**Kick-off: table-top SCARA robot arm**

Integrators and small electronics and medical-device plants keep asking our catalogue desk for a four-axis SCARA arm to place parts, load machines and press in pins. We plan 1,500 a year.

**Work**
- Reach 550 mm, vertical stroke 200 mm.
- Payload 4 kg rated, 8 kg maximum. It presses down with 150 N and turns the tool with a steady 5 N m.
- Standard cycle (25 mm up, 300 mm across, 25 mm down, and back) in 0.30 s with 2 kg.
- Repeatability ±0.02 mm in the plane.
- Shoulder at least ±135°, elbow ±130°, tool one full turn each way.
- Two shifts a day, indoors, 5 to 40 °C, ordinary dust.

**Fit**
- Four M10 bolts on a 150 mm square; foot within 250 × 210 mm.
- No higher than 800 mm with the tool up; the tool face must get down to 120 mm above the bench.
- At most 40 kg, so that two people can lift it.
- Customers' grippers clamp on a 20 h7 shank with a 14 mm bore.
- Our present 200 V controller holds the amplifiers. Its cable ends in a 42-pole plug, size 10B.
- Customers need a 15-pole and a 9-pole D-sub, one RJ45, two 6 mm and two 4 mm air lines, from the back of the robot to near the tool.
- Feeders crowd the arm on every side, and a snagged line stops a whole cell.

**Safety**
- ISO 10218-1. Customers must be able to limit the swing mechanically. The tool must not drop when power fails, and an operator must be able to free it.

**Cost**
- Works cost €6,000 without controller.

We have our own machining, sheet-metal, paint and assembly shops, and a 3D printing room. Foundries, forges, moulders, extruders, platers, rubber cutters, spring makers and board assemblers all supply us regularly.

## Design

**What the brief loads**

At full reach, 8 kg alone is 8 × 0.55² = 2.4 kg m² about the shoulder. Shoulder and elbow turn about upright axes, so weight puts no torque on them and acceleration sizes their drives. The vertical axis has gravity and the 150 N press. Repeatability is the hard number: 0.02 mm at 550 mm is about 0.002°. A planetary gearbox with one arc minute of play gives 0.16 mm, so both arm joints get strain wave reducers, 50 to 1.

I could raise the whole arm on a column at the base, but then both arms accelerate with every pick. A shaft that slides in the arm's tip moves only 8.6 kg with the full payload. The links are 300 and 250 mm.

**Eleven lines through two turning joints**

Three motor cables, a signal cable, the customer's three cables and four air tubes go to the second arm, with an earth wire; another earth wire ends in the first arm. An outside conduit is cheaper and easier to replace, but it swings among the feeders. I take everything through the joints, so both drives must be hollow.

The bundle is 22.4 mm thick and runs in a plastic sleeve of 24 mm bore, inside a motor shaft of 29 mm bore. A motor beside the joint would need another belt or gear stage, so each motor sits on the joint's axis: a frameless stator and magnet rotor on a hollow shaft.

The elbow motor rides in the second arm. In the base it would lighten the arm, but its belt would fill the first arm and its stretch would cost accuracy.

For the short cycle I set the shoulder's top speed at 575°/s, which is 4,790 rpm at the motor, against 5,000. Its 2.4 N m gives 120 N m through the reducer, which is rated for 76 and peaks at 216. The elbow gets 670°/s, or 5,580 rpm against 6,000. Its 1.9 N m gives 95 N m, against a reducer rated at 39 and 98 peak. The reducers are therefore the limit in steady work. A cup reducer fits the shoulder. The smaller elbow cup leaves no room round the shaft, so that one is a hat type whose diaphragm runs outward.

Eight M8 bolts on a 62 mm circle join the shoulder reducer to the arm. At 216 N m they must pass 7.0 kN by friction. At 17 kN each and a coefficient of 0.15 they hold 20 kN. A 4 mm steel ring under their heads protects the aluminium.

The harness twists only where it runs straight along an axis: 152° over 273 mm at the shoulder, 560° a metre, and 147.5° over 189 mm at the elbow, 780° a metre. It needs greased torsion cable for 900° a metre. Each link has one clip. The customer's lines end on a plate at the base's rear and on a sloping panel on the second arm.

**Lift and roll on one shaft**

A 20 mm shaft carries both a screw thread of 40 mm lead and straight grooves. One nut lifts it and the other turns it. A separate screw and guide would widen the arm's tip. Bumper to bumper the nuts take 149 mm; with stroke, overtravel, collars and tool end the shaft comes to 410 mm. That keeps the top under the height limit while the tool reaches low enough.

A 200 W servo of 0.64 N m drives the lift nut through 30 and 50 teeth. That is 1.07 N m at the nut, or 168 N, and about 151 N at 90 % efficiency. Holding 8 kg and the shaft takes 85 N. At 2,350 mm/s the motor turns at 5,875 rpm, against 6,000.

The roll needs 10 to 1 for its torque. In one stage, with a 16-tooth pinion of 5 mm pitch, the large pulley would be 255 mm across in an arm 163 mm wide. Two stages do it: 22 to 88 and 16 to 40 teeth. At a 16 N m peak the second belt pulls 16 / 0.0318 = 503 N of an allowed 560, and the first 152 of 180. The lift motor must follow every roll, or the shaft climbs its thread, so full lift and full roll speed can't always be used together.

Both small servos have spring-applied brakes, because a falling shaft could also spin. The payload asks 0.32 N m of the lift brake, which holds 1.3. A button on the panel frees both. In a power failure it would be dead, perhaps with a hand under the tool, so a bought 24 V back-up unit with a 2 Ah battery must go in beside the controller. It feeds the button's supply alone: on the brake output it would hold the brakes open just when they must close. With 8 kg on the shaft, 85 N comes down as the brakes open, so whoever presses the button must hold the tool up first, and the manual must say so. A gyro near the shaft lets the controller damp the arm's swing; it must read 1,245°/s, both joints together.

**Stops a customer can move**

M8 bolts meet rubber-padded steel blocks at 153.3° on the shoulder and 148.3° on the elbow. Spare holes narrow each range. The shoulder's block is let 4 mm into the arm, so the pocket's wall takes the blow and not the screws alone.

**Making 1,500 a year within the cost**

The first arm is an extruded 6063 box, 120 × 61 mm, sawn and milled. A casting would need a core for the same hollow. With 14 kg of second arm at 0.4 m and 8 kg at full reach, the shoulder sees about 98 N m, some 4 MPa beside the lid opening. Stiffness matters here, not strength.

The second arm has posts, ribs and bored seats at many heights, so it is gravity die cast in A356 with 1 mm of stock on machined faces. Milling it from solid would break the cost aim. The base is cast likewise, round a sand core. Its rear bolts fall under its straight sides, so each gets a recess up to 120 mm high for a key.

Cost also decides that both hollow motors share frame, shaft, bearings, end bell and encoder. The stack length, 23 or 18 mm, the front flange and the clip bracket differ. Covers are moulded ABS, plates are laser cut, and the large pulleys come from ready-toothed bar. Reducers, servos, shaft with nuts, belts, encoders and connectors are bought.

**Building and servicing it**

The hollow motors are built first. Shoulder reducer, ring and motor go into the base as one unit, then the first arm is bolted on through its lid opening. The second arm is filled on the bench: elbow drive, spline nut, intermediate shaft, roll motor and belts, shaft, lift motor, boards. It is then bolted up from below, the harness is threaded plugs first, and the covers close it.

An eccentric bearing cartridge tensions the second roll belt; slotted motor plates tension the other two. Changing that second belt means taking off the gripper, the top cover to free the cartridge, the belt cover, the lower collar, the roll pulley and its bumper, the price of a short, stiff drive.

**Check**

- Reach 550 mm and stroke 200 mm: met.
- Payload 4 and 8 kg: the lift holds 8 kg with 85 N of its rated 150 N. Swinging 8 kg with the shaft right down is to be tested.
- Press 150 N: to be tested; 151 N if belt and screw reach 90 %, and the shaft's own weight adds 6 N.
- Tool torque 5 N m: met without the press, 6 N m rated. At full press the lift screw's reaction takes up to 1 N m of it, which leaves nothing in hand, so both at once must be measured; a shortfall in either calls for a stronger servo.
- Cycle 0.30 s: missed on my estimate of about 0.33 s. A prototype must settle it, but 0.30 s takes (0.33 / 0.30)² = 1.21 times the acceleration, so before release the arm needs stronger drives, at a price in mass and money, or the buyer's word that 0.33 s will do.
- Repeatability ±0.02 mm: to be tested.
- Swing: met, ±152°, ±147.5° and ±360°. Folded right back with the shaft down, the lower collar can strike the base's rear corner and the shaft the connector behind it, so I bar those poses in the controller.
- Two shifts, 5 to 40 °C and dust: to be tested, above all the harness. Its bends have a centre radius of only 27 mm, and the cable maker must confirm bend and twist.
- Bolts and foot: met, 150 mm square, 223 × 185 mm.
- Height: met, 713 mm with the lift on its upper stop. Tool face: met, 99 mm above the bench.
- Mass: met, about 34 kg estimated.
- Gripper shank, controller plug and customer lines: met; 36 of 42 poles are used.
- Nothing to snag: met from base to panel, where every line runs inside; the customer's last stretch from panel to gripper hangs free, and stays open until a hose guide on the panel's four M5 posts holds it.
- ISO 10218-1: missed until both swing stops are strengthened. Movable stops are there, though too weak for full speed, and the brakes hold a resting tool when power fails; how far a moving one sinks must be measured, and the assessment is still to be done. Freeing the tool: met with the power on; in a power failure only once the back-up unit is added, whose 2 Ah then last at least an hour, as the arm draws 1.2 A at most.
- Cost: not costed; parts and hours must be priced against the €6,000 before release. Shared motor parts, the extruded arm, die castings and toothed bar serve it.

Two weak spots remain. The shoulder stop is sized for a crash at half speed, an estimated 19 kN still to be tested; it won't survive full speed, so the controller's limits must match the bolts. ISO 10218-1 wants it to hold at full speed, with four times the energy. At the same stiffness that doubles the blow to some 38 kN, so before release bolt, block and pocket must be worked out anew for it, or the pads given more travel, and the stop crash-tested. And the elbow's stop hangs on two M5 screws alone. At 670°/s, 8 kg brings 34 J, or at least 6.8 kN over the pad's 5 mm, while the screws hold at most 2 × 12 kN × 0.15 = 3.6 kN by friction. Its block must be let into the arm too, sized for full speed, and given the same crash test: with its pad crushed to the steel, the belt cover clears the first arm by only about 1 mm. The model doesn't have the changes needed before release: it still shows the present drives and stops, and has neither back-up unit nor hose guide.

design.py (build123d, millimetres) builds the pieces and their assembly, and ends with product, the parts list, where each made piece names the folder of its shop programs. Its other words: bodies: what moves as one, the first standing still; joins: how the copies of a body hold; joints: a tree, each at 0 in the pose drawn; stops: copies that meet at the end of a range; couples: gears, screws, belts and cables; cables: drawn only; order: each copy with the way it comes from, and how far; show: about six seconds of the product at work; stands: false if it is held, hung or bolted down; mounted: what a wall, door or bench holds; yearly: how many are made in a year; spec: the ratings, loads, sizes and flows of such a product; drives: what moves each axis; tools: tool points with their payload; unit: two parts of one bought reducer or screw. Part 1 of 5:

FILE: design.py
"""Four-axis SCARA robot: 550 mm reach, 200 mm stroke, table mount, with the harness inside its hollow joints."""

import math
from collections import namedtuple
from functools import cache

from build123d import *


def circle(pcd, count, start=0, x=0):
    """Places on a bolt circle."""
    turns = [math.radians(start + 360 * k / count) for k in range(count)]
    return [(x + pcd / 2 * math.cos(a), pcd / 2 * math.sin(a)) for a in turns]


def polar(radius, *angles):
    return [circle(2 * radius, 1, angle)[0] for angle in angles]


def pairs(*places):
    """Each place and its mirror image in y."""
    return [(x, side * y) for x, y in places for side in (-1, 1)]


def tan(degrees):
    return math.tan(math.radians(degrees))


# ---- Axes. Sizes named Z_ are heights above the mounting face.
ARM_1, ARM_2, STROKE = 300, 250, 200
SHOULDER_RANGE, ELBOW_RANGE, ROLL_RANGE = 152, 147.5, 360
RATIO = 50  # of both strain wave reducers

# ---- Screws and fits
PITCH = {3: 0.5, 4: 0.7, 5: 0.8, 6: 1, 8: 1.25}
CLEAR = {3: 3.4, 4: 4.5, 5: 5.5, 6: 6.6, 8: 9, 10: 11}
HEAD = {3: 5.5, 4: 7, 5: 8.5, 6: 10, 8: 13}
SOCKET = {3: 2.5, 4: 3, 5: 4, 6: 5, 8: 6}
SLIP, WIDE_SLIP, PRESS = 0.04, 0.18, 0.014  # play of a pilot in a turned and in a milled bore, taken off the shaft; interference of a bearing seat
CLOSE = 0.01  # play of the pilots that centre a wave generator in its reducer, and an encoder on its rotor
LEAD_IN = 0.5
STOCK = 1  # machining stock on the castings
DOWEL, DOWEL_LENGTH, DOWEL_SEAT = 5, 12, 4.975

# ---- Base
Z_BASE, BASE_R, BASE_REAR, BASE_WALL, BASE_EDGE = 288.5, 78, 127, 12, 6
Z_FLARE, FLARE_R = 150, 80  # the round front widens from here down to the foot
LIP_R, Z_LIP, Z_NECK = 80, 284, 276
FOOT_W, FOOT_T, FOOT_FRONT, FOOT_SHOULDER, FOOT_CORNER, FOOT_PAD = 185, 25, -96, -90, 11, 82
BASE_DRAFT = 1.2  # the die opens along y
FOOT_SQUARE = 150  # mounting face: four M10 bolts on a 150 mm square
FOOT_BOLTS = pairs((-FOOT_SQUARE / 2, FOOT_SQUARE / 2), (FOOT_SQUARE / 2, FOOT_SQUARE / 2))
FOOT_DOWELS, FOOT_DOWEL, FOOT_DOWEL_DEPTH = [(-52, -83), (45, 85)], 6, 10
Z_LAND, LAND_W, LAND_Y, LAND_R = 22, 20, 64.5, 5  # a level land under each M10 washer, from this y outward
RECESS_W, RECESS_Y, Z_RECESS, RECESS_R, RECESS_BLEND = 50, 62, 120, 19, 7  # room for the rear bolts
CHANNEL_X, CHANNEL_W, Z_UNDERSIDE = 1.5, 30, 6
HEEL_X, Z_HEEL = 93, 3
Z_BASE_FLOOR, Z_BASE_ROOF, BASE_FRAME = 15, 270, 12
WINDOW_W, Z_WINDOW_TOP = 108, 260  # behind the rear plate
BASE_CORED = 124  # top and bottom openings as cast
BOTTOM_D, BOTTOM_T, BOTTOM_SEAT = 156, 1.5, 158
BOTTOM_SCREWS = circle(144, 4)
BASE_EARTH, ARM_1_EARTH, ARM_2_EARTHS = (100, 8), (-45, -28), pairs((78, 38))  # each earth wire has a screw of its own

# ---- Rear plate; its places are (y, height)
SHEET = 2
REAR_W, Z_REAR_LOW, Z_REAR_TOP = 144, 3, 279.5
REAR_SCREWS = [(y, z) for z, y in pairs((10, 64), (151, 64), (269.5, 64))]
Z_EARTH, EARTH_STUDS = 176.5, (-45, 45)  # two screws stand in the plate as studs, and carry the earth bar
EARTH_BAR, EARTH_PITCH = (100, 12, 4), 9
EARTH_WAYS = ("socket", "screens", "elbow motor", "roll motor", "lift motor", "first arm", "shoulder motor", "second arm", "base")  # one screw each
Z_PLUG, PLUG_FLANGE, PLUG_CUTOUT = 124, (93, 43), (65, 35)  # heavy-duty connector, size 10B
PLUG_SCREWS = pairs((-41.5, 16), (41.5, 16))
REAR_AIR = [(6, "white", -42, 68), (6, "blue", -26, 52), (4, "white", -42, 38), (4, "blue", -26, 25.5)]
REAR_SOCKETS = {"15": (26, 72), "9": (26, 52), "LAN": (26, 30)}

# ---- User sockets: screw centres, cut-out, flange. D-sub shells A and E to IEC 60807-3, RJ45 coupler
Socket = namedtuple("Socket", "screws cutout flange")
SOCKETS = {"15": Socket(33.3, (27, 10), (39.1, 12.5)), "9": Socket(25, (18.6, 10), (30.8, 12.5)), "LAN": Socket(27, (16.5, 14), (34, 17))}
SOCKET_DEPTH, SOCKET_FLANGE_T = 12, 5
LINE_PLUGS = {"15": (18, 5), "9": (12, 5), "LAN": (11.7, 8)}  # behind each socket; they pass through the cable sleeves
Fitting = namedtuple("Fitting", "thread pitch length head high nut")
FITTINGS = {6: Fitting(12, 1, 16, 14, 9.5, 14), 4: Fitting(10, 0.75, 11, 11.5, 7, 12)}  # bulkhead unions, by tube size
RELEASE, THIN_NUT, PLUG_DEPTH = 2.5, 2, 17

# ---- Strain wave reducers; z runs from the motor's end to the output face
# The shoulder's is a cup unit. A size 25 cup has no room round the rotor shaft, so the elbow's is a hat unit: its diaphragm runs outward, 15 mm wide
Reducer = namedtuple("Reducer", "teeth wall body length face seat steps output spline cup screws bolt bolt_length bolts thread pressure_ring dowel rings")
J1 = Reducer(teeth=81.3, wall=0.8, body=104, length=56, face=0, seat=40.5, steps=((122, 51),), output=97, spline=16, cup=36, screws=circle(112, 12, 15),
             bolt=8, bolt_length=25, bolts=circle(62, 8, 22.5), thread=14, pressure_ring=76, dowel=polar(34, 180), rings=((90, 3), (80, 2)))
J2 = Reducer(teeth=63.5, wall=0.4, body=85, length=46, face=3, seat=3, steps=((115, 37), (110, 42.3)), output=76, spline=13, cup=35, screws=circle(77, 12, 15),
             bolt=6, bolt_length=20, bolts=circle(56, 8, 22.5), thread=9.5, pressure_ring=68, dowel=polar(28, 180), rings=((66, 2), (66, 2)))
HAT_D, HAT_BEARING, HAT_BRIM, HAT_BRIM_BORE = J2.steps[0][0], 15, 32, 94  # the outer ring runs from the bearing's face to the brim
SPIGOT, SQUEEZED = 3, 0.78  # an O-ring's gland is this share of its cord
OUTPUT_SEAL, SHAFT_TOP = (32, 42, 4), 42  # the rotor shaft reaches through the flexspline into this seal, which keeps the grease out of the cable way
PRESSURE_RING_T = 4  # it spreads the output bolts' 17 kN (M8) and 9 kN (M6), so that the first arm's aluminium bears 110 MPa at most
GENERATOR_BORE, GENERATOR_SEAT, GENERATOR_TOP, GENERATOR_HUB, GENERATOR_SCREWS = 34, 1.5, 19, 46, 15
GREASE_PLUG = 3.5

# ---- Hollow motor of both joints; z as for its reducer, the motor lies below
FLANGE_D, FLANGE_SEAT, FLANGE_BACK = 128, -4, -15
SPIGOT_RELIEF = 0.3  # a flange seats on its rim only: its spigot stops this short of the reducer
ELBOW_SPIGOT, SPIGOT_RING, SPIGOT_GROOVE = 64, (61, 2), (-2, 0.7)  # the elbow's is sealed in its bore, by an O-ring in this groove
HEAD_ROOM, HEAD_ROOM_DEPTH = 10, 5.3  # in the elbow's flange, over the screws of its reducer
FLANGE_SCREWS, TIE_SCREWS = circle(116, 4, 45), circle(96, 4, 22.5)
FRAME_D, FRAME_REGISTER, FRAME_BORE, FRAME_END, REGISTER = 104, 88, 82.5, -60, 2
STATOR_D, STATOR_BORE, STATOR_SEAT, WINDING, AIR_GAP = 85, 63, -47, 5.5, 0.6
J1_STACK, J2_STACK = 23, 18
ROTOR_BORE, HOLLOW, SEAL_D, SHAFT_END, FLAT = 51, 29, 35, -90, 0.5
BEARING_D, BEARING_OD, BEARING_B, FRONT_BEARING, REAR_BEARING, SEAL_SEAT = 40, 52, 7, -19.4, -65, -8
BEARING_WEB, BEARING_BOSS, RING_SHOULDER = 48, 60, 43.5  # what bears on an outer ring has this bore, and what bears on an inner ring this diameter
# The rear bearing is the fixed one, and takes the reducer's thrust both ways (215 N at the shoulder's peak torque): a retainer clamps its outer ring
# in the bell, and a lock nut its inner ring, through the encoder's hub. The front bearing floats against the wave washer.
RETAINER_D, RETAINER_T, RETAINER_SCREWS, RETAINER_HEADS, NIP = 68, 3, circle(61, 3), -66.5, 0.1
LOCK_NUT_D, LOCK_NUT_H, LOCK_NUT_PITCH, LOCK_THREAD = 52, 9, 1.5, 13  # KMK7
LOCK_SCREW_AT, LOCK_PAD = 4, 2  # its set screw presses a pad into the shaft's thread; a key reaches it through the hole for the encoder's leads
WAVE_HIGH, WAVE_BORE, WAVES = 2.4, 47, 4  # the wave washer bears on the outer ring only
BELL_FLANGE, BELL_HUB, BELL_END, ENCODER_ROOM, ENCODER_SEAT, ENCODER_FLAT = -68, 84, -90, 70, -72, 1
ENCODER_SCREWS, BELL_SCREWS, BELL_THREAD = circle(61, 3, 60), circle(77, 4, 45), 9
MOTOR_EARTH_TURN = -35
MOTOR_EARTH = polar(47, MOTOR_EARTH_TURN)  # in the bell's flange, for the lead from the power socket's earth contact
LEAD_HOLE, MOTOR_LEAD, ENCODER_LEAD = 9, -52, -83
FRAME_FLAT, BELL_FLAT, FLAT_W = 50.3, 39.9, 20  # seats of the power socket and the encoder socket
RECEPTACLE, RECEPTACLE_T, RECEPTACLE_H, RECEPTACLE_SCREWS, PLUG_TOP = (12, 26), 3, 11, pairs((0, 9.5)), 20
ENCODER_LID_T, ENCODER_LID_PILOT, ENCODER_LID_RECESS = 8, 2, 1  # the lid is centred in the bell
BUSH_BORE, BUSH_D, BUSH_LENGTH, BUSH_PRESS = 27.1, 32, 6, 0.04  # in the lid: the sleeve's free end runs in it, clear of the rotor, with room to grow when warm
CLIP_D, CLIP_T, CLIP_W, CLIP_SCREW, BUNDLE = 25.4, 1.5, 12, 20.5, 22.4
CLIP_AXIS, CLIP_TOP = CLIP_D / 2 + CLIP_T, 2 * CLIP_T + 0.2
LOOP_R, Z_LOOP = 30, 52  # the loop in which the harness hangs under the shoulder motor
Bracket = namedtuple("Bracket", "face foot clip")  # y of the clip's seat and of the foot's end, and the clip's distance from the motor
HARNESS_BRACKET, LOOP_BRACKET = Bracket(CLIP_AXIS, 34, 28), Bracket(CLIP_AXIS - 2 * LOOP_R, -20, 80)
BRACKET_W, BRACKET_R, BRACKET_EDGE, CLINCH_HOLE = 64, 3, 8, 6.4
SLEEVE_D, SLEEVE_BORE, SLEEVE_LENGTH, SLEEVE_FLANGE, SLEEVE_T = 27, 24, 168, 45, 3
SLEEVE_SCREWS = circle(38, 3, 60)

# ---- Shoulder ring and stops
Z_RING, RING_D = 303.5, 160
RING_SCREWS, RING_DOWEL = circle(144, 8, 22.5), polar(72, 180)
J1_STOPS, J1_SPARE_STOPS = polar(72.5, -7, 7), polar(72.5, -90, -45, 45, 90)
J2_STOPS, J2_SPARE_STOPS = polar(72, -17.2, 17.2), polar(72, -35, 35)
BLOCK_L, BLOCK_H, PAD_T = 22, 11.5, 5  # what stands out of an arm; the pads are of 90 Shore A
# The shoulder's block is let into the arm, so that the pocket's wall takes the blow: 19 kN from half speed with 8 kg at full reach. Its screws and stop bolts are of class 12.9
Block = namedtuple("Block", "x wide sunk screw length screws")
J1_BLOCK, J2_BLOCK = Block(-73, 26, 4, 6, 20, circle(12, 2, 90)), Block(-74, 13, 0, 5, 16, circle(11, 2))  # widths, pocket and screws
J1_POCKET, J1_POCKET_R = (BLOCK_L + 7, J1_BLOCK.wide), 3.5

# ---- First arm, about the shoulder axis
Z_ARM_LOW, Z_ARM_TOP, ARM_W, ARM_EDGE, ARM_REAR, ARM_TIP = 316, 377, 120, 6, 62, -356.5
Z_ARM_MID, ARM_H = (Z_ARM_LOW + Z_ARM_TOP) / 2, Z_ARM_TOP - Z_ARM_LOW
ARM_WALL, ARM_SIDE, ARM_VOID_R = 12, 8, 8
OPENING, OPENING_R = (102, 78), 24  # under each lid
SPOT_FACE = 0.5  # inside, under each pressure ring and sleeve
CLIP_X, CLIP_LEG = -48, 10  # the harness clip
LID, LID_R, LID_H, LID_EDGE, LID_SEAT, LID_POCKET = (126, 105), 30, 9.5, 16, 5.5, 11.6
J1_LID, J2_LID = -6.5, -ARM_1 + 10.5
LID_SCREWS = pairs((-30, 45), (30, 45))
CAP_LENGTH, CAP_PLAN_R, CAP_CROWN, CAP_LIP, CAP_STEP, CAP_TIP, CAP_EDGE = 34.5, 95, 110, 4.5, 0.8, (112, 50), 7
CAP_SCREWS = pairs((-51, 21.5), (51, 21.5))
CAP_BAND, CAP_BEVEL = 1.5, 0.9  # the lip: a band as wide as the arm, then a bevel
SHELL = 2.5  # wall of the small mouldings
Z_J1 = Z_ARM_LOW + SPIGOT - J1.length  # input faces of the reducers
Z_J2 = Z_ARM_TOP - SPIGOT + J2.length

# ---- Second arm, about the elbow axis; its plan is a chain of tangent arcs
NOSE_R, SIDE_R, CORNER_AT, CORNER_R, TAIL = 55, 1000, (55, 26), 52, 110
Z_SEAM, Z_WAIST, Z_BELLY, Z_KEEL = 445, 432, 392, 383.5
WAIST_INSET, BELLY_INSET = 0.4, 3.2
KEEL_FRONT, KEEL_SCALLOP, KEEL_REAR, KEEL_RAMP, KEEL_SWEEP = (-197, 62), ((-130, 62), (-104, 72.5)), (-37, 74.5), 9, 82
Z_TONGUE, TONGUE_INSET, RIM_WALL, FLOOR = 448, 3.75, 7, 6.5
FLUTE_X, FLUTE_INSET, FLUTE_R, Z_FLUTE = (-205, 44.5), 9, 5.5, 440
Z_J2_SEAT, Z_J2_BOSS, J2_BOSS_R = Z_J2 - J2.seat, Z_J2 - FLANGE_SEAT, 55.5  # the reducer is screwed to the web between these two heights
HAT_ROOM, Z_HAT_ROOM = HAT_D + 2, Z_J2 - HAT_BEARING + 1  # the reducer's outer ring turns in this recess
Z_BLOCK_SEAT, BLOCK_POCKET, POCKET_R = 391.5, (34, 40), 6
Z_DECK, Z_RIB, RIB_T, POST_D = 404, 403, 6, 11
DECK_R, Z_BELT_ROOM, BELT_ROOM_R = 34.5, 388, 35  # the deck carries spline nut and cartridge; the second roll belt runs in a pocket under it
Z_LOW_POSTS, Z_ROLL_POSTS, Z_HIGH_POSTS = 439, 442, 457
POST_DRAFT = 1.5
MOTOR_POSTS = [(-143, 55), (-65, 31), (-65, 55)]  # for the lift motor, all outside its belt
ROLL_POSTS = [(x + 1, -y) for x, y in MOTOR_POSTS]  # each motor stands in the middle of its slots
NUT_POSTS, NUT_DOWELS = [(-292, 0), *pairs((-228, 42))], pairs((-217, 42))
BOARD_X, BOARD, BOARD_T, BOARD_LEG, BOARD_GAP = -174, (34, 110), 1.6, 30, 25
BOARD_HOLES = pairs((-12, 50), (12, 50))
HEADER_X, HEADER_H, GYRO_HEADER = -6, 8, (6, 20)
HEADERS = {"lamp": (2, -40), "roll brake": (2, -30), "roll encoder": (4, -20), "trunk": (14, -10), "button": (3, 0),
           "elbow encoder": (4, 10), "gyro": (4, 20), "lift encoder": (4, 30), "lift brake": (2, 40)}  # poles, y; the button's spare pole keeps a brake's plug off its 24 V
BOARD_POSTS = [(BOARD_X + x, y) for x, y in BOARD_HOLES]

# ---- Top cover
COVER_WALL, SEAM_GAP, Z_BAND, BAND_STEP, COVER_LEAN = 3, 0.3, 458.5, 2, 3.3
COVER_ROWS = [(Z_BAND - 6, 0), (490, 0), (525, 0), (560, 0.2), (592, 2.2), (624, 9)]  # height, and how far the tail is drawn in
Z_ROOF, ROOF_BLEND, ROOF_EDGE, SLOPE, SLOPE_FROM = 619, 110, 4.5, 20, (-188, 559.7)
SWOOP, BROW = ((-310, 496.5), (-247, 512.5)), 45
ROOF_FALL_X, ROOF_FALL = 32, 2  # behind the lamp the roof falls by this angle
TURRET_R, Z_TURRET, TURRET_LEAN = 34.5, 535, 5
WELL_D, WELL_WALL, Z_WELL = 42, 2.2, 486  # the upper collar sinks into this well, which shuts the belts off
LAMP_X, LAMP_HOLE, LAMP_D, LAMP_H, LAMP_DEPTH = 10, 22.5, 34, 15.8, 18
PANEL_X, PANEL, PANEL_WINDOW = -110, (122, 104), (102, 82)
Z_PANEL = SLOPE_FROM[1] + (PANEL_X - SLOPE_FROM[0]) * tan(SLOPE)
PANEL_SCREWS, PANEL_POSTS = pairs((-55, 46), (55, 46)), pairs((-44, 34), (45, 34))  # up the slope, across
STRIP_W, STRIP_T = 10, 4  # tapped strips under the roof, so that the panel comes off from outside
PANEL_AIR = [(4, "white", -26, -24), (6, "blue", -13, -8), (6, "white", -13, 12), (4, "blue", -4, -26)]
PANEL_SOCKETS = {"15": (14, 19), "9": (14, -19), "LAN": (34, 0)}
BUTTON_AT, BUTTON_D, BUTTON_DEPTH = (-40, 0), 12, 18
PANEL_EARTH, STUD_LENGTH = (30, -24), 10  # a flush stud
INSERT_D, INSERT_LENGTH = 5, 8
LUG_W, LUG_H, LUG_BOSS, LUG_FRONT, LUG_GLUE, LUG_RIB = 18, 24, 8.6, 1.5, 0.06, 1.5  # bonded into the cover

# ---- Belt cover
Z_PAN_RIM, Z_PAN, Z_SNOUT, PAN_RIM_R, SNOUT_R, SNOUT_HOLE = 378.3, 360.5, 344.5, 38.5, 26, 40
PAN_ROUNDS = [(-ARM_2, 37), (-180, 22.5), (-141, 4.6)]  # x and radius; the pan clears the first arm until the elbow's stop is solid
PAN_SHOULDER, PAN_SLOPE, PAN_TAIL, PAN_END = -176, -163, (-136, 370.5), (-91, 27)
PAN_EDGE, PAN_FLUTE_R = 2.5, 7  # a wide flute leads to each middle screw
PAN_WALL = 2
PAN_SCREWS, PAN_TAIL_SCREWS, Z_PAN_TAIL_SEAT = pairs((-278, 28.5), (-180, 27.5)), pairs((-100, 21)), 381.2

# ---- Ball screw spline. Tool face: 20 h7 with a 14 bore
SHAFT_D, SHAFT_BORE, SHAFT_LENGTH, Z_TOOL, LEAD = 20, 14, 410, 299, 40
TOOL_FLAT, GROOVE_R = (10, 20), 1.6
SPLINE_GROOVES = (45, 135, 225, 315)
COLLAR_D, COLLAR_H, Z_LOW_COLLAR, COLLAR_SLIT, COLLAR_SCREW = 39, 12, 329, 1.5, 14
OVERTRAVEL = Z_SNOUT - Z_LOW_COLLAR - COLLAR_H  # from either end of the stroke to its bumper
NUT_D, NUT_RING, NUT_FLANGE, NUT_FLANGE_T, NUT_RING_H = 38, 48, 64, 6, 21
NUT_SCREWS, NUT_THREAD = circle(56, 6, 30), 8
Z_SPLINE_NUT, SPLINE_NUT_H, SPLINE_NUT_SCREWS = 372, 59, circle(30, 4)
SCREW_NUT_H, SCREW_NUT_SCREWS = 45, circle(31, 4)
NUT_PLATE_T, NUT_PLATE_R, NUT_PLATE_EAR = 12, 34, 7
NUT_PILOT, NOSE_D, NOSE_BORE = 24, 42, 20.8
BUMPER_D, BUMPER_BORE, BUMPER_T = 36, 22, 3
Z_TOP_COLLAR = Z_TOOL + SHAFT_LENGTH - COLLAR_H
Z_SCREW_NUT = Z_TOP_COLLAR - STROKE - OVERTRAVEL - BUMPER_T - SCREW_NUT_H

# ---- Belt drives, profiles 3GT and 5GT. At the roll's peak of 16 N m its belts pull 152 N (180 allowed) and 503 N (560 allowed)
Profile = namedtuple("Profile", "pitch line back depth bottom flank offset edge")  # pitch line over the tips, and the belt's back over that; the gap's depth and arcs
GT3, GT5 = Profile(3, 0.38, 0.8, 1.14, 0.85, 1.52, 0.61, 0.25), Profile(5, 0.57, 1.32, 1.93, 1.44, 2.54, 1.03, 0.42)
Belt = namedtuple("Belt", "profile large small teeth width z")
LIFT_BELT, FIRST_BELT, SECOND_BELT = Belt(GT3, 50, 30, 140, 9, 443), Belt(GT3, 88, 22, 115, 9, 427.5), Belt(GT5, 40, 16, 57, 20, 375.5)
PULLEY_HUB, PULLEY_FLANGE, PULLEY_PLAY = 7.5, 1.2, 1.3
SERVO, SERVO_LENGTH, SERVO_PILOT, SERVO_FLANGE_T, SERVO_SHAFT, SERVO_Y = 60, 70, 50, 6, 11, 33
SERVO_SCREWS, BRAKE_SCREWS = circle(70, 4, 45), circle(46, 4, 45)
BRAKE_D, BRAKE_H, BRAKE_BORE, BRAKE_HUB_H, BRAKE_GRIP = 56, 16, 8, 23, 7
GUARD_D, GUARD_H, GUARD_T, GUARD_EAR, GUARD_SCREW, GUARD_THREAD = 24.5, 10.5, 2, 12, 18, 7.5  # over each brake's hub
GUARD_SCREWS = pairs((0, GUARD_SCREW))
LEAD_CLIP_T, LEAD_CLIP_W = 1.2, 10
PLATE_T, PLATE, SLOT_TRAVEL, HOOK_AT, HOOK_HOLE = 4, (94, 60), 3, (39, -20), 6  # a force gauge hooks in here, and pulls the belt to its tension
PLATE_SLOTS = [(x - (MOTOR_POSTS[0][0] + MOTOR_POSTS[-1][0]) / 2, y - SERVO_Y) for x, y in MOTOR_POSTS]
CARTRIDGE_D, CARTRIDGE_NECK, CARTRIDGE_FLANGE, CARTRIDGE_T, Z_CARTRIDGE, CARTRIDGE_H = 44, 40, 68, 6, 389, 29
THROW, SWING, CARTRIDGE_NOTCH = 2, 45, (6, 3)
CARTRIDGE_CIRCLE, CARTRIDGE_TURNS = 57, (0, 120, 240)  # its screws stand clear of the boards
Bearing = namedtuple("Bearing", "name bore ring outside width z")
PINION_BEARING, WHEEL_BEARING = Bearing("6202", 15, 21.4, 35, 11, 0), Bearing("6001", 12, 17.1, 28, 8, CARTRIDGE_H - 8)
IDLER_D, IDLER_COLLAR, IDLER_FILLET, PINION_RECESS = 12, 20, 0.8, (16.5, 3.6)
KEY, KEY_DEPTH, KEYWAY, PINION_KEY, PINION_PRESS = 4, 2.5, IDLER_D / 2 + 1.8, 16, 0.02
TAPER_D, TAPER_H, TAPER_HEAD, TAPER_SCREWS = 22, 13, (4.5, 2.5), circle(17, 4, 45)  # the locking bush holds 26 N m, four times the shaft's peak
WHEEL_H, WHEEL_FACE, WHEEL_HUB, WHEEL_HOLE, WHEEL_HOLES = 16, 12, 40, 16, circle(CARTRIDGE_CIRCLE, 6)


def pitch_radius(belt, teeth):
    return teeth * belt.profile.pitch / (2 * math.pi)


def centres(belt):
    """The distance between two pulleys at which their belt is taut."""
    r1, r2, length = pitch_radius(belt, belt.large), pitch_radius(belt, belt.small), belt.teeth * belt.profile.pitch
    c = length / 3
    for _ in range(20):
        a = math.asin((r1 - r2) / c)
        c = (length - r1 * (math.pi + 2 * a) - r2 * (math.pi - 2 * a)) / (2 * math.cos(a))
    return c


IDLER_X = -ARM_2 + round(centres(SECOND_BELT))
LIFT_X = -ARM_2 + math.sqrt(centres(LIFT_BELT) ** 2 - SERVO_Y**2)
ROLL_X = IDLER_X + math.sqrt(centres(FIRST_BELT) ** 2 - SERVO_Y**2)
CARTRIDGE_AT = (IDLER_X, -THROW)
CARTRIDGE_SCREWS = [(IDLER_X + x, y - THROW) for x, y in polar(CARTRIDGE_CIRCLE / 2, *CARTRIDGE_TURNS)]

UP, DOWN = (Align.CENTER, Align.CENTER, Align.MIN), (Align.CENTER, Align.CENTER, Align.MAX)
CUT = Mode.SUBTRACT


# ---- Features that many pieces share
def moved(places, x):
    return [(x + u, v) for u, v in places]


def at(z, places, under=False):
    """Locations on a level face that looks up, or down."""
    return [Location((x, y, z), (180 * under, 0, 0)) for x, y in places]


def chamfered(profile):
    """A turned profile of (radius, z); a third number chamfers that corner."""
    out = []
    for k, corner in enumerate(profile):
        for other in (profile[k - 1], profile[(k + 1) % len(profile)]) if len(corner) > 2 else ():
            part = corner[2] / math.dist(corner[:2], other[:2])
            out.append(tuple(a + (b - a) * part for a, b in zip(corner[:2], other[:2])))
        out += [corner] * (len(corner) == 2)
    return out


def half_section(profile):
    """The sketch that is revolved about z."""
    with BuildSketch(Plane.XZ) as section:
        with BuildLine():
            Polyline(*chamfered(profile), close=True)
        make_face()
    return section.sketch


def drill_depth(size, depth):
    """How deep a blind thread is drilled."""
    return depth + 3 * PITCH[size]


@cache
def tapped(size, depth):
    """A blind tapped hole that goes down from the origin, with the tap drill's run-out and point."""
    core, deep = (size - PITCH[size]) / 2, drill_depth(size, depth)
    with BuildPart() as hole:
        revolve(half_section([(0, 0), (size / 2, 0), (size / 2, -depth), (core, -depth), (core, -deep), (0, -deep - core * tan(20))]), Axis.Z)
    return hole.part


def reamed(size, depth):
    """A blind dowel hole that goes down from the origin."""
    core = size / 2 - 0.1
    with BuildPart() as hole:
        revolve(half_section([(0, 0), (size / 2, 0), (size / 2, -depth), (core, -depth), (core, -depth - 1), (0, -depth - 1 - core * tan(20))]), Axis.Z)
    return hole.part


def drafted(radius, low, top, draft, reach=0):
    """A post with this radius at its top, drawn out into a web that reaches so far along +y. Negative draft narrows it downward."""
    with BuildPart() as post:
        for z, r in ((low, radius + (top - low) * tan(draft)), (top, radius)):
            with BuildSketch(Plane.XY.offset(z)):
                with Locations((0, reach / 2)):
                    SlotCenterToCenter(reach, 2 * r, rotation=90) if reach else Circle(r)
        loft(ruled=True)
    return post.part


def crossing(first, a, second, b):
    """The point at distance a from first and b from second, to the right of the line between them."""
    span = second - first
    along, way = (a * a - b * b + span.length**2) / (2 * span.length), span.normalized()
    return first + way * along + Vector(way.Y, -way.X) * math.sqrt(a * a - along * along)


def tapered(rounds, z=0, inset=0):
    """An outline round circles (x, radius) that stand in a row, each smaller than the one before."""
    leans = [math.asin((r1 - r2) / (x2 - x1)) for (x1, r1), (x2, r2) in zip(rounds, rounds[1:])]
    on_round = lambda k, lean: (rounds[k][0] + (rounds[k][1] - inset) * math.sin(lean), (rounds[k][1] - inset) * math.cos(lean))
    with BuildSketch(Plane.XY.offset(z)) as plan:
        with BuildLine():
            for k, ends in enumerate(zip([-math.pi / 2, *leans], [*leans, math.pi / 2])):
                RadiusArc(on_round(k, ends[0]), on_round(k, sum(ends) / 2), rounds[k][1] - inset)
                RadiusArc(on_round(k, sum(ends) / 2), on_round(k, ends[1]), rounds[k][1] - inset)
            for k, lean in enumerate(leans):
                Line(on_round(k, lean), on_round(k + 1, lean))
            mirror(about=Plane.XZ)
        make_face()
    return plan.sketch


def outward(places):
    """Locations whose +y points to the nearer side wall."""
    return [Location((x, y, 0), (0, 0, 0 if y > 0 else 180)) for x, y in places]


# ---- Base
def recess(grow):
    """The rounded recess over a rear bolt; +y points out of the side wall."""
    with BuildPart() as tool:
        with Locations((0, -grow, -2 * RECESS_R)):
            Box(RECESS_W + 2 * grow, FOOT_SQUARE / 2, Z_RECESS + grow + 2 * RECESS_R, align=(Align.CENTER, Align.MIN, Align.MIN))
        fillet(tool.edges(), RECESS_R + grow)
    return tool.part


def die_draft(x0, x1, z0, z1):
    """A block that narrows from the parting at y = 0 to these sizes at the foot's sides."""
    with BuildPart() as block:
        for y in (-FOOT_W, 0, FOOT_W):
            grow = 2 * (FOOT_W / 2 - abs(y)) * tan(BASE_DRAFT)
            with BuildSketch(Plane.XZ.offset(y)):
                with Locations(((x0 + x1) / 2, (z0 + z1) / 2)):
                    Rectangle(x1 - x0 + grow, z1 - z0 + grow)
        loft(ruled=True)
    return block.part


RECESSES = outward(pairs((FOOT_SQUARE / 2, RECESS_Y)))


@cache
def base_outside():
    """The base as the die forms it, solid, with stock on its top, underside and reference face. A slide forms the flat rear."""
    crown = FOOT_W / 2 * tan(BASE_DRAFT)
    top, rear = Z_BASE + STOCK + crown + 0.5, BASE_REAR + BASE_EDGE / 2
    with BuildPart() as column:
        with BuildSketch():
            Rectangle(rear, 2 * BASE_R, align=(Align.MIN, Align.CENTER))
        extrude(amount=top)
        rear_edges = column.edges().filter_by(Axis.Z).group_by(Axis.X)[-1]
        fillet(rear_edges + column.edges().filter_by(Axis.X).group_by(Axis.Z)[-1], BASE_EDGE + crown)
        with Locations(*RECESSES):
            add(recess(0), mode=CUT)
        rims = [e for e in column.edges() if abs(abs(e.center().Y) - BASE_R) < 0.01 and abs(e.center().X - FOOT_SQUARE / 2) < RECESS_W / 2 + 1 and 1 < e.center().Z < Z_FLARE]
        fillet(rims, RECESS_BLEND)
        revolve(half_section([(0, 0), (FLARE_R, 0), (FLARE_R, FOOT_T), (BASE_R, Z_FLARE), (BASE_R, Z_NECK), (LIP_R, Z_LIP), (LIP_R, top), (0, top)]), Axis.Z)
    with BuildPart() as foot:
        with BuildSketch(Plane.XY.offset(-2 * STOCK - crown)) as plan:
            front = [(FOOT_FRONT - STOCK - 1.2, 0), (FOOT_FRONT - STOCK, FOOT_PAD / 2), (FOOT_SHOULDER - 2, FOOT_PAD / 2 + 6), (FOOT_SHOULDER, FOOT_W / 2), (rear, FOOT_W / 2)]
            Polygon(*[(x, -y) for x, y in front], *front[:0:-1], align=None)
            fillet(plan.vertices().filter_by(lambda v: abs(v.Y) > FOOT_W / 2 - 1), FOOT_CORNER)
        extrude(amount=2 * FOOT_T)
        add(die_draft(-FOOT_W, FOOT_W, -FOOT_T, FOOT_T - crown), mode=Mode.INTERSECT)
        upper = foot.edges().filter_by(lambda e: min(v.Z for v in e.vertices()) > FOOT_T / 2 and max(abs(v.Y) for v in e.vertices()) > 1)
        fillet(upper, 2.5)
    with BuildPart() as outside:
        add(column.part)
        add(foot.part)
        add(die_draft(-FOOT_W, FOOT_W, -STOCK, Z_BASE + STOCK), mode=Mode.INTERSECT)
        split(bisect_by=Plane.YZ.offset(BASE_REAR), keep=Keep.BOTTOM)
    return outside.part


@cache
def base_core(prints=12):
    """The sand core: the room inside, with prints through the top, the underside and the rear."""
    r = BASE_R - BASE_WALL
    with BuildPart() as core:
        with BuildSketch(Plane.XY.offset(Z_BASE_FLOOR)) as plan:
            Circle(r)
            Rectangle(BASE_REAR - BASE_FRAME, 2 * r, align=(Align.MIN, Align.CENTER))
            fillet(plan.vertices().group_by(Axis.X)[-1], 8)
        extrude(amount=Z_BASE_ROOF - Z_BASE_FLOOR)
        fillet(core.edges().group_by(Axis.Z)[0] + core.edges().group_by(Axis.Z)[-1], 4)
        with Locations((0, 0, -prints)):
            Cylinder(BASE_CORED / 2, Z_BASE + 2 * prints, align=UP)
        with BuildSketch(Plane.YZ.offset(FOOT_SQUARE / 2)):
            with Locations((0, (Z_BASE_FLOOR + Z_WINDOW_TOP) / 2)):
                RectangleRounded(WINDOW_W, Z_WINDOW_TOP - Z_BASE_FLOOR, 5)
        extrude(amount=BASE_REAR + prints - FOOT_SQUARE / 2)
        with Locations(*RECESSES):
            add(recess(BASE_WALL - 2), mode=CUT)
    return core.part


def make_base():
    with BuildPart() as base:
        add(base_outside())
        add(base_core(), mode=CUT)
        with Locations((FOOT_FRONT, 0, 0)):  # the three faced sides
            Box(BASE_REAR - FOOT_FRONT, 2 * FOOT_W, Z_BASE, align=(Align.MIN, Align.CENTER, Align.MIN), mode=Mode.INTERSECT)
        with Locations((CHANNEL_X, 0, 0)):
            Box(CHANNEL_W, 2 * FOOT_W, Z_UNDERSIDE, align=UP, mode=CUT)
        with Locations((HEEL_X, 0, 0)):
            Box(BASE_REAR, 2 * FOOT_W, Z_HEEL, align=(Align.MIN, Align.CENTER, Align.MIN), mode=CUT)
        Cylinder(BOTTOM_SEAT / 2, Z_UNDERSIDE, align=UP, mode=CUT)
        r = FLANGE_D / 2
        revolve(half_section([(0, Z_BASE_ROOF - 2), (r, Z_BASE_ROOF - 2), (r, Z_BASE - LEAD_IN), (r + LEAD_IN, Z_BASE), (0, Z_BASE)]), Axis.Z, mode=CUT)
        with Locations(*at(0, FOOT_BOLTS)):
            Cylinder(CLEAR[10] / 2, FOOT_T + 1, align=UP, mode=CUT)
        for side in (-1, 1):
            with BuildSketch(Plane.XZ.offset(side * LAND_Y)):
                with Locations(*[(x, Z_LAND + LAND_R) for x, y in FOOT_BOLTS if y > 0]):
                    SlotCenterToCenter(LAND_W, 2 * LAND_R)
            extrude(amount=side * FOOT_W / 2, mode=CUT)
        with Locations(*at(0, FOOT_DOWELS, under=True)):
            add(reamed(FOOT_DOWEL, FOOT_DOWEL_DEPTH), mode=CUT)
        with Locations(*at(Z_UNDERSIDE, BOTTOM_SCREWS, under=True)):
            add(tapped(4, 8), mode=CUT)
        with Locations(BASE_EARTH):
            Cylinder(2, Z_BASE_FLOOR, align=UP, mode=CUT)
        with Locations(*at(Z_BASE, RING_SCREWS)):
            add(tapped(6, 13), mode=CUT)
        with Locations(*at(Z_BASE, RING_DOWEL)):
            add(reamed(DOWEL_SEAT, DOWEL_LENGTH / 2), mode=CUT)
        with Locations(*[Location((BASE_REAR, y, z), (0, 90, 0)) for y, z in REAR_SCREWS]):
            add(tapped(4, 8), mode=CUT)
    return base.part


# ---- First arm
def arm_section():
    with BuildSketch(Plane.YZ.offset(ARM_TIP)) as section:
        with Locations((0, Z_ARM_MID)):
            RectangleRounded(ARM_W, ARM_H, ARM_EDGE)
            RectangleRounded(ARM_W - 2 * ARM_SIDE, ARM_H - 2 * ARM_WALL, ARM_VOID_R, mode=CUT)
    return section.sketch


ArmEnd = namedtuple("ArmEnd", "x reducer under lid")  # under: the reducer is below the arm
ARM_ENDS = (ArmEnd(0, J1, True, J1_LID), ArmEnd(-ARM_1, J2, False, J2_LID))
ARM_CLIP = (CLIP_X, CLIP_SCREW)


def spot_face(reducer):
    return reducer.pressure_ring + 1


def make_first_arm():
    with BuildPart() as arm:
        extrude(arm_section(), ARM_REAR - ARM_TIP)
        for end in ARM_ENDS:
            seat, lid = (Z_ARM_LOW, Z_ARM_TOP) if end.under else (Z_ARM_TOP, Z_ARM_LOW)
            r, way = end.reducer.output / 2, 1 if end.under else -1
            with Locations(*at(seat, [(end.x, 0)], end.under)):
                with BuildPart(mode=Mode.PRIVATE) as spigot:
                    revolve(half_section([(0, 0), (r + LEAD_IN, 0), (r, -LEAD_IN), (r, -SPIGOT), (0, -SPIGOT)]), Axis.Z)
                add(spigot.part, mode=CUT)
            through = [([(0, 0)], SLEEVE_D), (end.reducer.bolts, CLEAR[end.reducer.bolt]), (end.reducer.dowel, DOWEL_SEAT), (SLEEVE_SCREWS, 3)]
            for places, d in through:
                with Locations(*at(seat, moved(places, end.x), end.under)):
                    Cylinder(d / 2, ARM_WALL, align=DOWN, mode=CUT)
            with Locations(*at(seat + way * ARM_WALL, [(end.x, 0)], not end.under)):
                Cylinder(spot_face(end.reducer) / 2, SPOT_FACE, align=DOWN, mode=CUT)
            with BuildSketch(Plane.XY.offset(lid)):
                with Locations((end.lid, 0)):
                    RectangleRounded(*OPENING, OPENING_R)
            extrude(amount=-way * (ARM_WALL + 1), mode=CUT)
            with Locations(*at(lid, moved(LID_SCREWS, end.lid), not end.under)):
                add(tapped(4, 8), mode=CUT)
        with BuildSketch(Plane.XY.offset(Z_ARM_LOW)):
            with Locations((J1_BLOCK.x, 0)):
                RectangleRounded(*J1_POCKET, J1_POCKET_R)
        extrude(amount=J1_BLOCK.sunk, mode=CUT)
        for places, size in (([ARM_CLIP], 5), ([ARM_1_EARTH], 4), (moved(J1_BLOCK.screws, J1_BLOCK.x), J1_BLOCK.screw)):
            with Locations(*at(Z_ARM_LOW, places)):
                Cylinder(size / 2, ARM_WALL, align=UP, mode=CUT)
        with Locations(*at(Z_ARM_TOP, moved(J2_STOPS + J2_SPARE_STOPS, -ARM_1))):
            Cylinder(4, ARM_WALL + 1, align=DOWN, mode=CUT)
        with Locations(*[Location((x, y, Z_ARM_MID + z), (0, turn, 0)) for x, turn in ((ARM_REAR, 90), (ARM_TIP, -90)) for y, z in CAP_SCREWS]):
            add(tapped(4, 9), mode=CUT)
    return arm.part


@cache
def cap_body(wall):
    """An end cap, solid, less this much all round; z points away from the arm."""
    tip, r = CAP_LENGTH - wall, CAP_CROWN - wall
    with BuildPart() as body:
        for z, (w, h) in ((0, (ARM_W - 2 * CAP_STEP, ARM_H - CAP_STEP)), (CAP_LENGTH + 1, CAP_TIP)):
            with BuildSketch(Plane.XY.offset(z)):
                RectangleRounded(w - 2 * wall, h - 2 * wall, CAP_EDGE + 1 - wall)
        loft(ruled=True)
        with BuildSketch(Plane.YZ):  # crowned, and round about the joint's axis
            with Locations((0, tip - r)):
                Circle(r)
            with Locations((0, CAP_LENGTH - CAP_PLAN_R)):
                Rectangle(2 * ARM_H, 2 * CAP_PLAN_R, align=(Align.CENTER, Align.MIN), mode=Mode.INTERSECT)
        revolve(axis=Axis((0, 0, CAP_LENGTH - CAP_PLAN_R), (0, 1, 0)), mode=Mode.INTERSECT)
        fillet(body.edges().filter_by(lambda e: min(v.Z for v in e.vertices()) > CAP_LIP), CAP_EDGE - wall)
        if not wall:
            for z, inset in ((0, 0), (CAP_BAND, CAP_BAND * tan(1)), (CAP_LIP, CAP_BEVEL)):
                with BuildSketch(Plane.XY.offset(z)):
                    RectangleRounded(ARM_W - 2 * inset, ARM_H - 2 * inset, ARM_EDGE - inset)
            loft(ruled=True)
        side = 30  # of a corner notch, most of which lies outside
        with BuildSketch(Plane.XY.offset(0 if wall else CAP_LIP)):
            with Locations(*[(x + math.copysign(side / 2 - 4.4, x), y + math.copysign(side / 2 - 4.4, y)) for x, y in CAP_SCREWS]):
                RectangleRounded(side + 2 * wall, side + 2 * wall, 4.4 + wall)
        extrude(amount=CAP_LENGTH, taper=-2, mode=CUT)
    return body.part


def make_arm_cap():
    with BuildPart() as cap:
        add(cap_body(0))
        add(cap_body(SHELL), mode=CUT)
        with Locations(*CAP_SCREWS):
            Cylinder(CLEAR[4] / 2, CAP_LIP, align=UP, mode=CUT)
    return cap.part


@cache
def lid_body(wall):
    """A joint lid, solid, less this much all round. Its edge is an arc of an ellipse, which the screws' pockets cut open."""
    with BuildPart() as body:
        with BuildSketch() as top:
            RectangleRounded(LID[0] - 2 * LID_EDGE, LID[1] - 2 * LID_EDGE, LID_R - LID_EDGE)
        extrude(amount=LID_H - wall)
        with BuildSketch(Plane.XZ.shift_origin((LID[0] / 2 - LID_EDGE, 0, 0))) as edge:
            with Locations((0, -0.5)):
                Ellipse(LID_EDGE - wall, LID_H + 0.5 - wall)
            Rectangle(2 * LID_EDGE, 2 * LID_H, align=(Align.MIN, Align.MIN), mode=Mode.INTERSECT)
        sweep(edge.sketch, top.sketch.wire())
        with Locations(*outward(LID_SCREWS)):
            add(drafted(LID_POCKET / 2 + wall, LID_SEAT - wall, LID_H, -2, 8), mode=CUT)
            if wall:
                add(drafted(CLEAR[4] / 2 - 0.5 + wall, 0, LID_SEAT, -2, 8), mode=CUT)
    return body.part


def make_joint_lid():
    with BuildPart() as lid:
        add(lid_body(0))
        add(lid_body(SHELL), mode=CUT)
        with Locations(*LID_SCREWS):
            add(drafted(CLEAR[4] / 2 + 0.1, 0, LID_SEAT, -1), mode=CUT)
    return lid.part


# ---- Second arm
def side_centre(corner):
    """The centre of the long arc that joins nose and rear corner on the +y side."""
    return crossing(Vector(-ARM_2, 0), SIDE_R - NOSE_R, corner, SIDE_R - CORNER_R)


def half_width(x, inset=0):
    centre = side_centre(Vector(*CORNER_AT))
    return centre.Y + math.sqrt((SIDE_R - inset) ** 2 - (x - centre.X) ** 2)


def arm_plan(z, inset, drawn_in=0):
    """The outline of the second arm and its cover at a height."""
    nose, corner = Vector(-ARM_2, 0), Vector(CORNER_AT[0] - drawn_in, CORNER_AT[1])
    side, bulge = side_centre(corner), TAIL - CORNER_AT[0] - CORNER_R
    tail = Vector(corner.X + bulge - (bulge**2 + corner.Y**2) / (2 * bulge), 0)
    a = nose + (nose - side).normalized() * (NOSE_R - inset)
    b, c = (corner + (corner - centre).normalized() * (CORNER_R - inset) for centre in (side, tail))
    flip = lambda p: Vector(p.X, -p.Y)
    with BuildSketch(Plane.XY.offset(z)) as plan:
        with BuildLine():
            ThreePointArc(flip(a), nose - Vector(NOSE_R - inset, 0), a)
            RadiusArc(a, b, SIDE_R - inset)
            RadiusArc(b, c, CORNER_R - inset)
            ThreePointArc(c, (TAIL - drawn_in - inset, 0), flip(c))
            RadiusArc(flip(c), flip(b), CORNER_R - inset)
            RadiusArc(flip(b), flip(a), SIDE_R - inset)
        make_face()
    return plan.sketch


FLUTES = pairs(*[(x, half_width(x, FLUTE_INSET)) for x in FLUTE_X])
SHAFT_AT = (-ARM_2, 0)
POSTS = [(NUT_POSTS, Z_HIGH_POSTS, 5), (MOTOR_POSTS, Z_HIGH_POSTS, 4), (ROLL_POSTS, Z_ROLL_POSTS, 4), (ARM_2_EARTHS, Z_LOW_POSTS, 4), (BOARD_POSTS, Z_LOW_POSTS, 3)]  # places, top, thread
SECOND_ARM_THREADS = [  # places, face, from below, size, depth
    (moved(J2_BLOCK.screws, J2_BLOCK.x), Z_BLOCK_SEAT, True, J2_BLOCK.screw, 12), (PAN_SCREWS + PAN_TAIL_SCREWS, Z_KEEL, True, 3, 8),
    (FLANGE_SCREWS, Z_J2_BOSS, False, 5, 11), (moved(NUT_SCREWS, -ARM_2) + CARTRIDGE_SCREWS, Z_DECK, False, 4, 11.2),
    *[(places, top, False, thread, 10) for places, top, thread in POSTS]]
DECK, BELT_ROOM = (IDLER_X + THROW + ARM_2, 2 * DECK_R), [(-ARM_2, BELT_ROOM_R), (IDLER_X, CARTRIDGE_D / 2 - THROW - 1)]
DOWEL_REACH = NUT_DOWELS[-1][0] - NUT_POSTS[-1][0]  # the side posts are drawn out this far toward the elbow, for their dowels


def along_arm(places):
    """Locations whose +y points to the elbow."""
    return [Location((x, y, 0), (0, 0, -90)) for x, y in places]

def keel(wall):
    """The deeper front of the second arm, less this much all round; it ends clear of the elbow's stop bolts."""
    low, top = Z_KEEL + wall, Z_BELLY + wall + 1
    with BuildPart() as body:
        for z, draft, ramp in ((low, 0.8, KEEL_RAMP), (top, 0, -1)):
            side = [(-ARM_2 - 2 * NOSE_R, KEEL_FRONT[1] + 10), (KEEL_FRONT[0] - 20, KEEL_FRONT[1] + 10), KEEL_FRONT, *KEEL_SCALLOP, (KEEL_REAR[0] - ramp - wall, KEEL_REAR[1])]
            with BuildSketch(Plane.XY.offset(z)) as plan:
                Polygon(*[(x, wall + draft - y) for x, y in side], *[(x, y - wall - draft) for x, y in side[::-1]], align=None)
                fillet(plan.vertices().filter_by_position(Axis.X, KEEL_SCALLOP[0][0] - 1, KEEL_SCALLOP[1][0] + 1), 30)
        loft(ruled=True)
        add(drafted(KEEL_SWEEP + wall * 2.8, low, top, 5), mode=CUT)
    return body.part


@cache
def second_arm_body(wall):
    """The second arm, solid up to its seam, less this much all round."""
    slope = (BELLY_INSET - WAIST_INSET) / (Z_WAIST - Z_BELLY)
    inset = lambda z: wall + WAIST_INSET + (Z_WAIST - z) * slope
    rows = [(Z_KEEL - 1, inset(Z_KEEL - 1)), (Z_WAIST, wall + WAIST_INSET), (Z_SEAM, wall)]
    if wall:
        rows = [(Z_KEEL - 1, wall + BELLY_INSET), (Z_TONGUE + 1, wall + RIM_WALL - FLOOR)]
    with BuildPart() as depth:
        with Locations((0, 0, Z_BELLY + wall)):
            Box(4 * ARM_2, ARM_2, ARM_2, align=UP)
        add(keel(wall))
    with BuildPart() as body:
        loft([arm_plan(*row) for row in rows], ruled=True)
        add(depth.part, mode=Mode.INTERSECT)
        with Locations(*outward(FLUTES)):
            if wall:
                add(drafted(FLUTE_R + 0.7 * wall, Z_KEEL - 2, Z_TONGUE + 2, POST_DRAFT, 20), mode=CUT)
            else:
                add(drafted(FLUTE_R, Z_KEEL - 2, Z_FLUTE, 1.05, 20), mode=CUT)
    return body.part


def cored(d, place, z):
    """A cored hole that is narrowest at z, where the die's halves meet."""
    r = d / 2 - STOCK - 1
    with BuildPart() as hole:
        revolve(half_section([(0, z - 8), (r + 8 * tan(2), z - 8), (r, z), (r + 35 * tan(2), z + 35), (0, z + 35)]), Axis.Z)
    return Pos(place) * hole.part


def reducer_core(wall):
    """What the lower die leaves open for the elbow's reducer, grown by this much."""
    with BuildPart() as core:
        for d, top in ((HAT_ROOM, Z_HAT_ROOM), (J2.body, Z_J2_SEAT)):
            add(drafted(d / 2 - STOCK - 1 + wall, Z_KEEL, top - STOCK + wall, 2))
    return core.part


@cache
def second_arm_casting():
    low, deck = Z_KEEL + 2, Z_DECK + STOCK
    with BuildPart() as room:  # what the upper die forms, less the bosses, ribs and webs that stand in it
        add(second_arm_body(FLOOR))
        add(drafted(J2_BOSS_R, low, Z_J2_BOSS + STOCK, POST_DRAFT), mode=CUT)
        add(drafted(HAT_ROOM / 2 + FLOOR, low, Z_HAT_ROOM + FLOOR + 1, POST_DRAFT), mode=CUT)
        with Locations(*FLANGE_SCREWS):
            add(drafted(6.5, low, Z_J2_BOSS + STOCK, POST_DRAFT), mode=CUT)
        with Locations(*along_arm([MOTOR_POSTS[1], ROLL_POSTS[1]])):
            add(drafted(POST_D / 2 - 1, low, Z_HAT_ROOM + FLOOR, POST_DRAFT, POST_D), mode=CUT)
        with Locations(*along_arm([SHAFT_AT])):
            add(drafted(DECK_R - 1, low, deck, 3, DECK[0]), mode=CUT)
            add(drafted(BELT_ROOM_R + FLOOR, low, Z_BELT_ROOM + FLOOR, 3), mode=CUT)
        with Locations((-ARM_2 - NOSE_R, -TAIL)):  # the nose is filled up to the floor, so that the die has no thin blades there
            add(drafted(NOSE_R - 15, low, Z_BELLY + FLOOR + 1, 3, 2 * TAIL), mode=CUT)
        with Locations(*along_arm(moved(J2_BLOCK.screws[1:], J2_BLOCK.x))):
            add(drafted(9, low, deck + 5, 3, BLOCK_L), mode=CUT)
        with Locations(*outward(PAN_SCREWS + PAN_TAIL_SCREWS)):
            add(drafted(7, low, Z_KEEL + 13, 3), mode=CUT)
        for places, top, thread in POSTS:  # the posts' feet
            for place in outward(places):
                with Locations(place):
                    add(drafted(POST_D / 2 + (thread - 5) / 2 + (top - Z_BELLY) * tan(POST_DRAFT) + 0.6, low, Z_BELLY + FLOOR + 2, 8, 14 * (abs(place.position.Y) > 40)), mode=CUT)
        for x in sorted({x for x, _ in MOTOR_POSTS}):
            with Locations((x, -TAIL)):
                add(drafted(RIB_T / 2, low, Z_RIB, 2, 2 * TAIL), mode=CUT)
        with Locations(*along_arm([SHAFT_AT])):
            add(drafted(RIB_T / 2, low, Z_RIB, 2, ARM_2 + TAIL), mode=CUT)
        with Locations(*along_arm([(IDLER_X, 0)])):
            add(drafted(18, low, Z_RIB - 1, 2, 22), mode=CUT)
        walled = [p for places, _, _ in POSTS for p in places if abs(p[1]) > 40]
        with Locations(*outward(walled)):
            add(drafted(RIB_T / 2 - 0.5, low, Z_WAIST, POST_DRAFT, 30), mode=CUT)
        with Locations(*outward([(x - DOWEL_REACH / 2, y + math.copysign(7, y)) for x, y in NUT_DOWELS])):
            add(drafted(DOWEL_REACH + 1.5, low, Z_TONGUE + 2, POST_DRAFT, 20), mode=CUT)
        with Locations((NUT_DOWELS[0][0] - DOWEL_REACH / 2, NUT_DOWELS[0][1] - 8)):
            add(drafted(DOWEL_REACH + 3, low, Z_RIB - 1, 3, 2 * NUT_DOWELS[1][1] + 16), mode=CUT)
        with Locations(Location((*NUT_POSTS[0], 0), (0, 0, 90))):
            add(drafted(POST_D / 2 + 0.5, low, Z_TONGUE + 2, POST_DRAFT, 30), mode=CUT)
    with BuildPart() as casting:
        add(second_arm_body(0))
        loft([arm_plan(Z_SEAM, TONGUE_INSET), arm_plan(Z_TONGUE, TONGUE_INSET + 0.2)], ruled=True)
        with Locations((J2_BLOCK.x, -J2_BLOCK.wide / 4)):
            add(drafted(BLOCK_L / 2 + 3, Z_BLOCK_SEAT - STOCK, Z_BELLY + 1, -10, J2_BLOCK.wide / 2))
        add(room.part, mode=CUT)
        for places, top, thread in POSTS:
            with Locations(*places):
                add(drafted(POST_D / 2 + (thread - 5) / 2, Z_BELLY + 1, top + STOCK, POST_DRAFT))
        with Locations(*along_arm(NUT_POSTS[1:])):
            add(drafted(POST_D / 2 - 0.3, Z_KEEL + FLOOR / 2, Z_HIGH_POSTS + STOCK, POST_DRAFT, DOWEL_REACH))
        add([reducer_core(0), cored(ELBOW_SPIGOT, (0, 0), Z_J2_SEAT - STOCK + FLOOR / 2)], mode=CUT)
        add([cored(NUT_RING, SHAFT_AT, Z_KEEL + FLOOR / 2), cored(CARTRIDGE_D, CARTRIDGE_AT, Z_KEEL + FLOOR / 2)], mode=CUT)
    return casting.part


def bore(d, low, top, lead_low=False):
    """A bored seat with its lead-in at the top, or at the bottom."""
    r = d / 2
    mouth = [(r + LEAD_IN, low), (r, low + LEAD_IN), (r, top)] if lead_low else [(r, low), (r, top - LEAD_IN), (r + LEAD_IN, top)]
    with BuildPart() as seat:
        revolve(half_section([(0, low), *mouth, (0, top)]), Axis.Z)
    return seat.part


def make_second_arm():
    with BuildPart() as arm:
        add(second_arm_casting())
        faced = [([(0, 0)], Z_J2_BOSS, J2_BOSS_R + 3), (FLANGE_SCREWS, Z_J2_BOSS, 8), (NUT_DOWELS, Z_HIGH_POSTS, POST_D)]
        for places, z, r in faced + [(places, top, 6) for places, top, _ in POSTS]:
            with Locations(*at(z, places)):
                Cylinder(r, 2 * STOCK, align=UP, mode=CUT)
        with BuildSketch(Plane.XY.offset(Z_DECK)):
            with Locations((DECK[0] / 2 - ARM_2, 0)):
                SlotCenterToCenter(*DECK)
        extrude(amount=2 * STOCK, mode=CUT)
        extrude(tapered(BELT_ROOM, Z_BELT_ROOM), Z_BELT_ROOM - Z_KEEL, dir=(0, 0, -1), mode=CUT)
        with BuildSketch(Plane.XY.offset(Z_BLOCK_SEAT)):
            with Locations((J2_BLOCK.x + 2, 0)):
                RectangleRounded(*BLOCK_POCKET, POCKET_R)
        extrude(amount=Z_KEEL - Z_BLOCK_SEAT, mode=CUT)
        with Locations((0, 0, Z_KEEL)):
            Cylinder(HAT_ROOM / 2, Z_HAT_ROOM - Z_KEEL, align=UP, mode=CUT)
        add([bore(J2.body, Z_HAT_ROOM, Z_J2_SEAT, lead_low=True), bore(ELBOW_SPIGOT, Z_J2_SEAT, Z_J2_BOSS)], mode=CUT)
        with Locations(*at(Z_J2_SEAT, J2.screws)):
            Cylinder(CLEAR[4] / 2, Z_J2_BOSS - Z_J2_SEAT, align=UP, mode=CUT)
        for place, d in ((SHAFT_AT, NUT_RING), (CARTRIDGE_AT, CARTRIDGE_D)):
            with Locations(place):
                add(bore(d, Z_KEEL, Z_DECK), mode=CUT)
        with Locations(*at(Z_HIGH_POSTS, NUT_DOWELS)):
            add(reamed(DOWEL_SEAT, DOWEL_LENGTH / 2), mode=CUT)
        for places, z, under, size, depth in SECOND_ARM_THREADS:
            with Locations(*at(z, places, under)):
                add(tapped(size, depth), mode=CUT)
        with Locations(*at(Z_FLUTE, FLUTES)):
            Cylinder(CLEAR[4] / 2, Z_TONGUE - Z_FLUTE, align=UP, mode=CUT)
    return arm.part


# ---- Top cover
def roof(wall):
    """The cover's side view: a swoop up from the nose, the panel's slope, and the level roof."""
    crest, fall = (SLOPE_FROM[0] + (Z_ROOF - SLOPE_FROM[1]) / tan(SLOPE), Z_ROOF), (ROOF_FALL_X, Z_ROOF)
    with BuildSketch(Plane.XZ) as side:
        with BuildLine():
            ThreePointArc(*SWOOP, SLOPE_FROM)
            Polyline(SLOPE_FROM, crest, fall, (TAIL + 10, Z_ROOF - (TAIL + 10 - ROOF_FALL_X) * tan(ROOF_FALL)), (TAIL + 10, Z_BELLY), (SWOOP[0][0], Z_BELLY), SWOOP[0])
        make_face()
        for corner, radius in ((SLOPE_FROM, BROW), (crest, ROOF_BLEND), (fall, 2 * ROOF_BLEND)):
            fillet(side.vertices().sort_by_distance(corner)[0], radius)
        if wall:
            offset(amount=-wall, kind=Kind.INTERSECTION)
    return side.sketch


@cache
def cover_body(wall):
    """The top cover, solid, less this much all round."""
    with BuildPart() as turret:
        add(drafted(TURRET_R - wall, Z_BAND + 10, Z_TURRET - wall, TURRET_LEAN))
        fillet(turret.edges().group_by(Axis.Z)[-1], max(2 - wall / 2, 1))
    with BuildPart() as body:
        loft([arm_plan(z, wall + BAND_STEP + (z - Z_BAND) * tan(COVER_LEAN), drawn_in) for z, drawn_in in COVER_ROWS])
        extrude(roof(wall), TAIL, both=True, mode=Mode.INTERSECT)
        sides = body.faces().filter_by(GeomType.BSPLINE)
        rim = [e for e in body.edges() if min(v.Z for v in e.vertices()) > Z_BAND and any(e in f.edges() for f in sides)]
        fillet(rim, ROOF_EDGE - wall)
        with Locations(SHAFT_AT):
            add(turret.part)
        loft([arm_plan(Z_SEAM + SEAM_GAP, wall), arm_plan(Z_BAND - wall, wall + 0.4)], ruled=True)
    return body.part


def on_slope(places):
    """Places on the panel, seen from above."""
    return [(PANEL_X + u * math.cos(math.radians(SLOPE)), y) for u, y in places]


def facing_wall(x, y):
    """A location on the second arm's rim whose +y is square to the side wall."""
    centre = side_centre(Vector(*CORNER_AT))
    turn = math.degrees(math.atan2(centre.X - x, abs(y) - centre.Y))
    return Location((x, y, Z_TONGUE), (0, 0, turn if y > 0 else 180 - turn))


LUGS = [facing_wall(*place) for place in FLUTES]
LUG_BACK = FLUTE_INSET - COVER_WALL - BAND_STEP + (Z_BAND - Z_TONGUE) * tan(COVER_LEAN) - LUG_GLUE


def insert_pin():
    """It carries the insert in the mould, and leaves room for the screw's tip."""
    with BuildPart() as pin:
        Cylinder(2, INSERT_LENGTH + 2, align=UP)
    return pin.part


def make_cover_lug():
    with BuildPart() as lug:
        add(drafted(LUG_BOSS / 2, 0, INSERT_LENGTH + 4, 1))
        with BuildSketch():
            with Locations((0, LUG_FRONT)):
                Rectangle(LUG_W, LUG_BACK, align=(Align.CENTER, Align.MIN))
        extrude(amount=LUG_H, taper=0.6)
        split(bisect_by=Plane((0, LUG_BACK, 0), z_dir=(0, 1, tan(COVER_LEAN))), keep=Keep.BOTTOM)
        Cylinder(INSERT_D / 2, INSERT_LENGTH, align=UP, mode=CUT)
        add(insert_pin(), mode=CUT)
    return lug.part


def well(grow):
    """The hollow of the well round the shaft, grown by this much."""
    return Pos(SHAFT_AT) * drafted(WELL_D / 2 + grow + (Z_TURRET - Z_WELL) * tan(1), Z_WELL, Z_TURRET, -1)
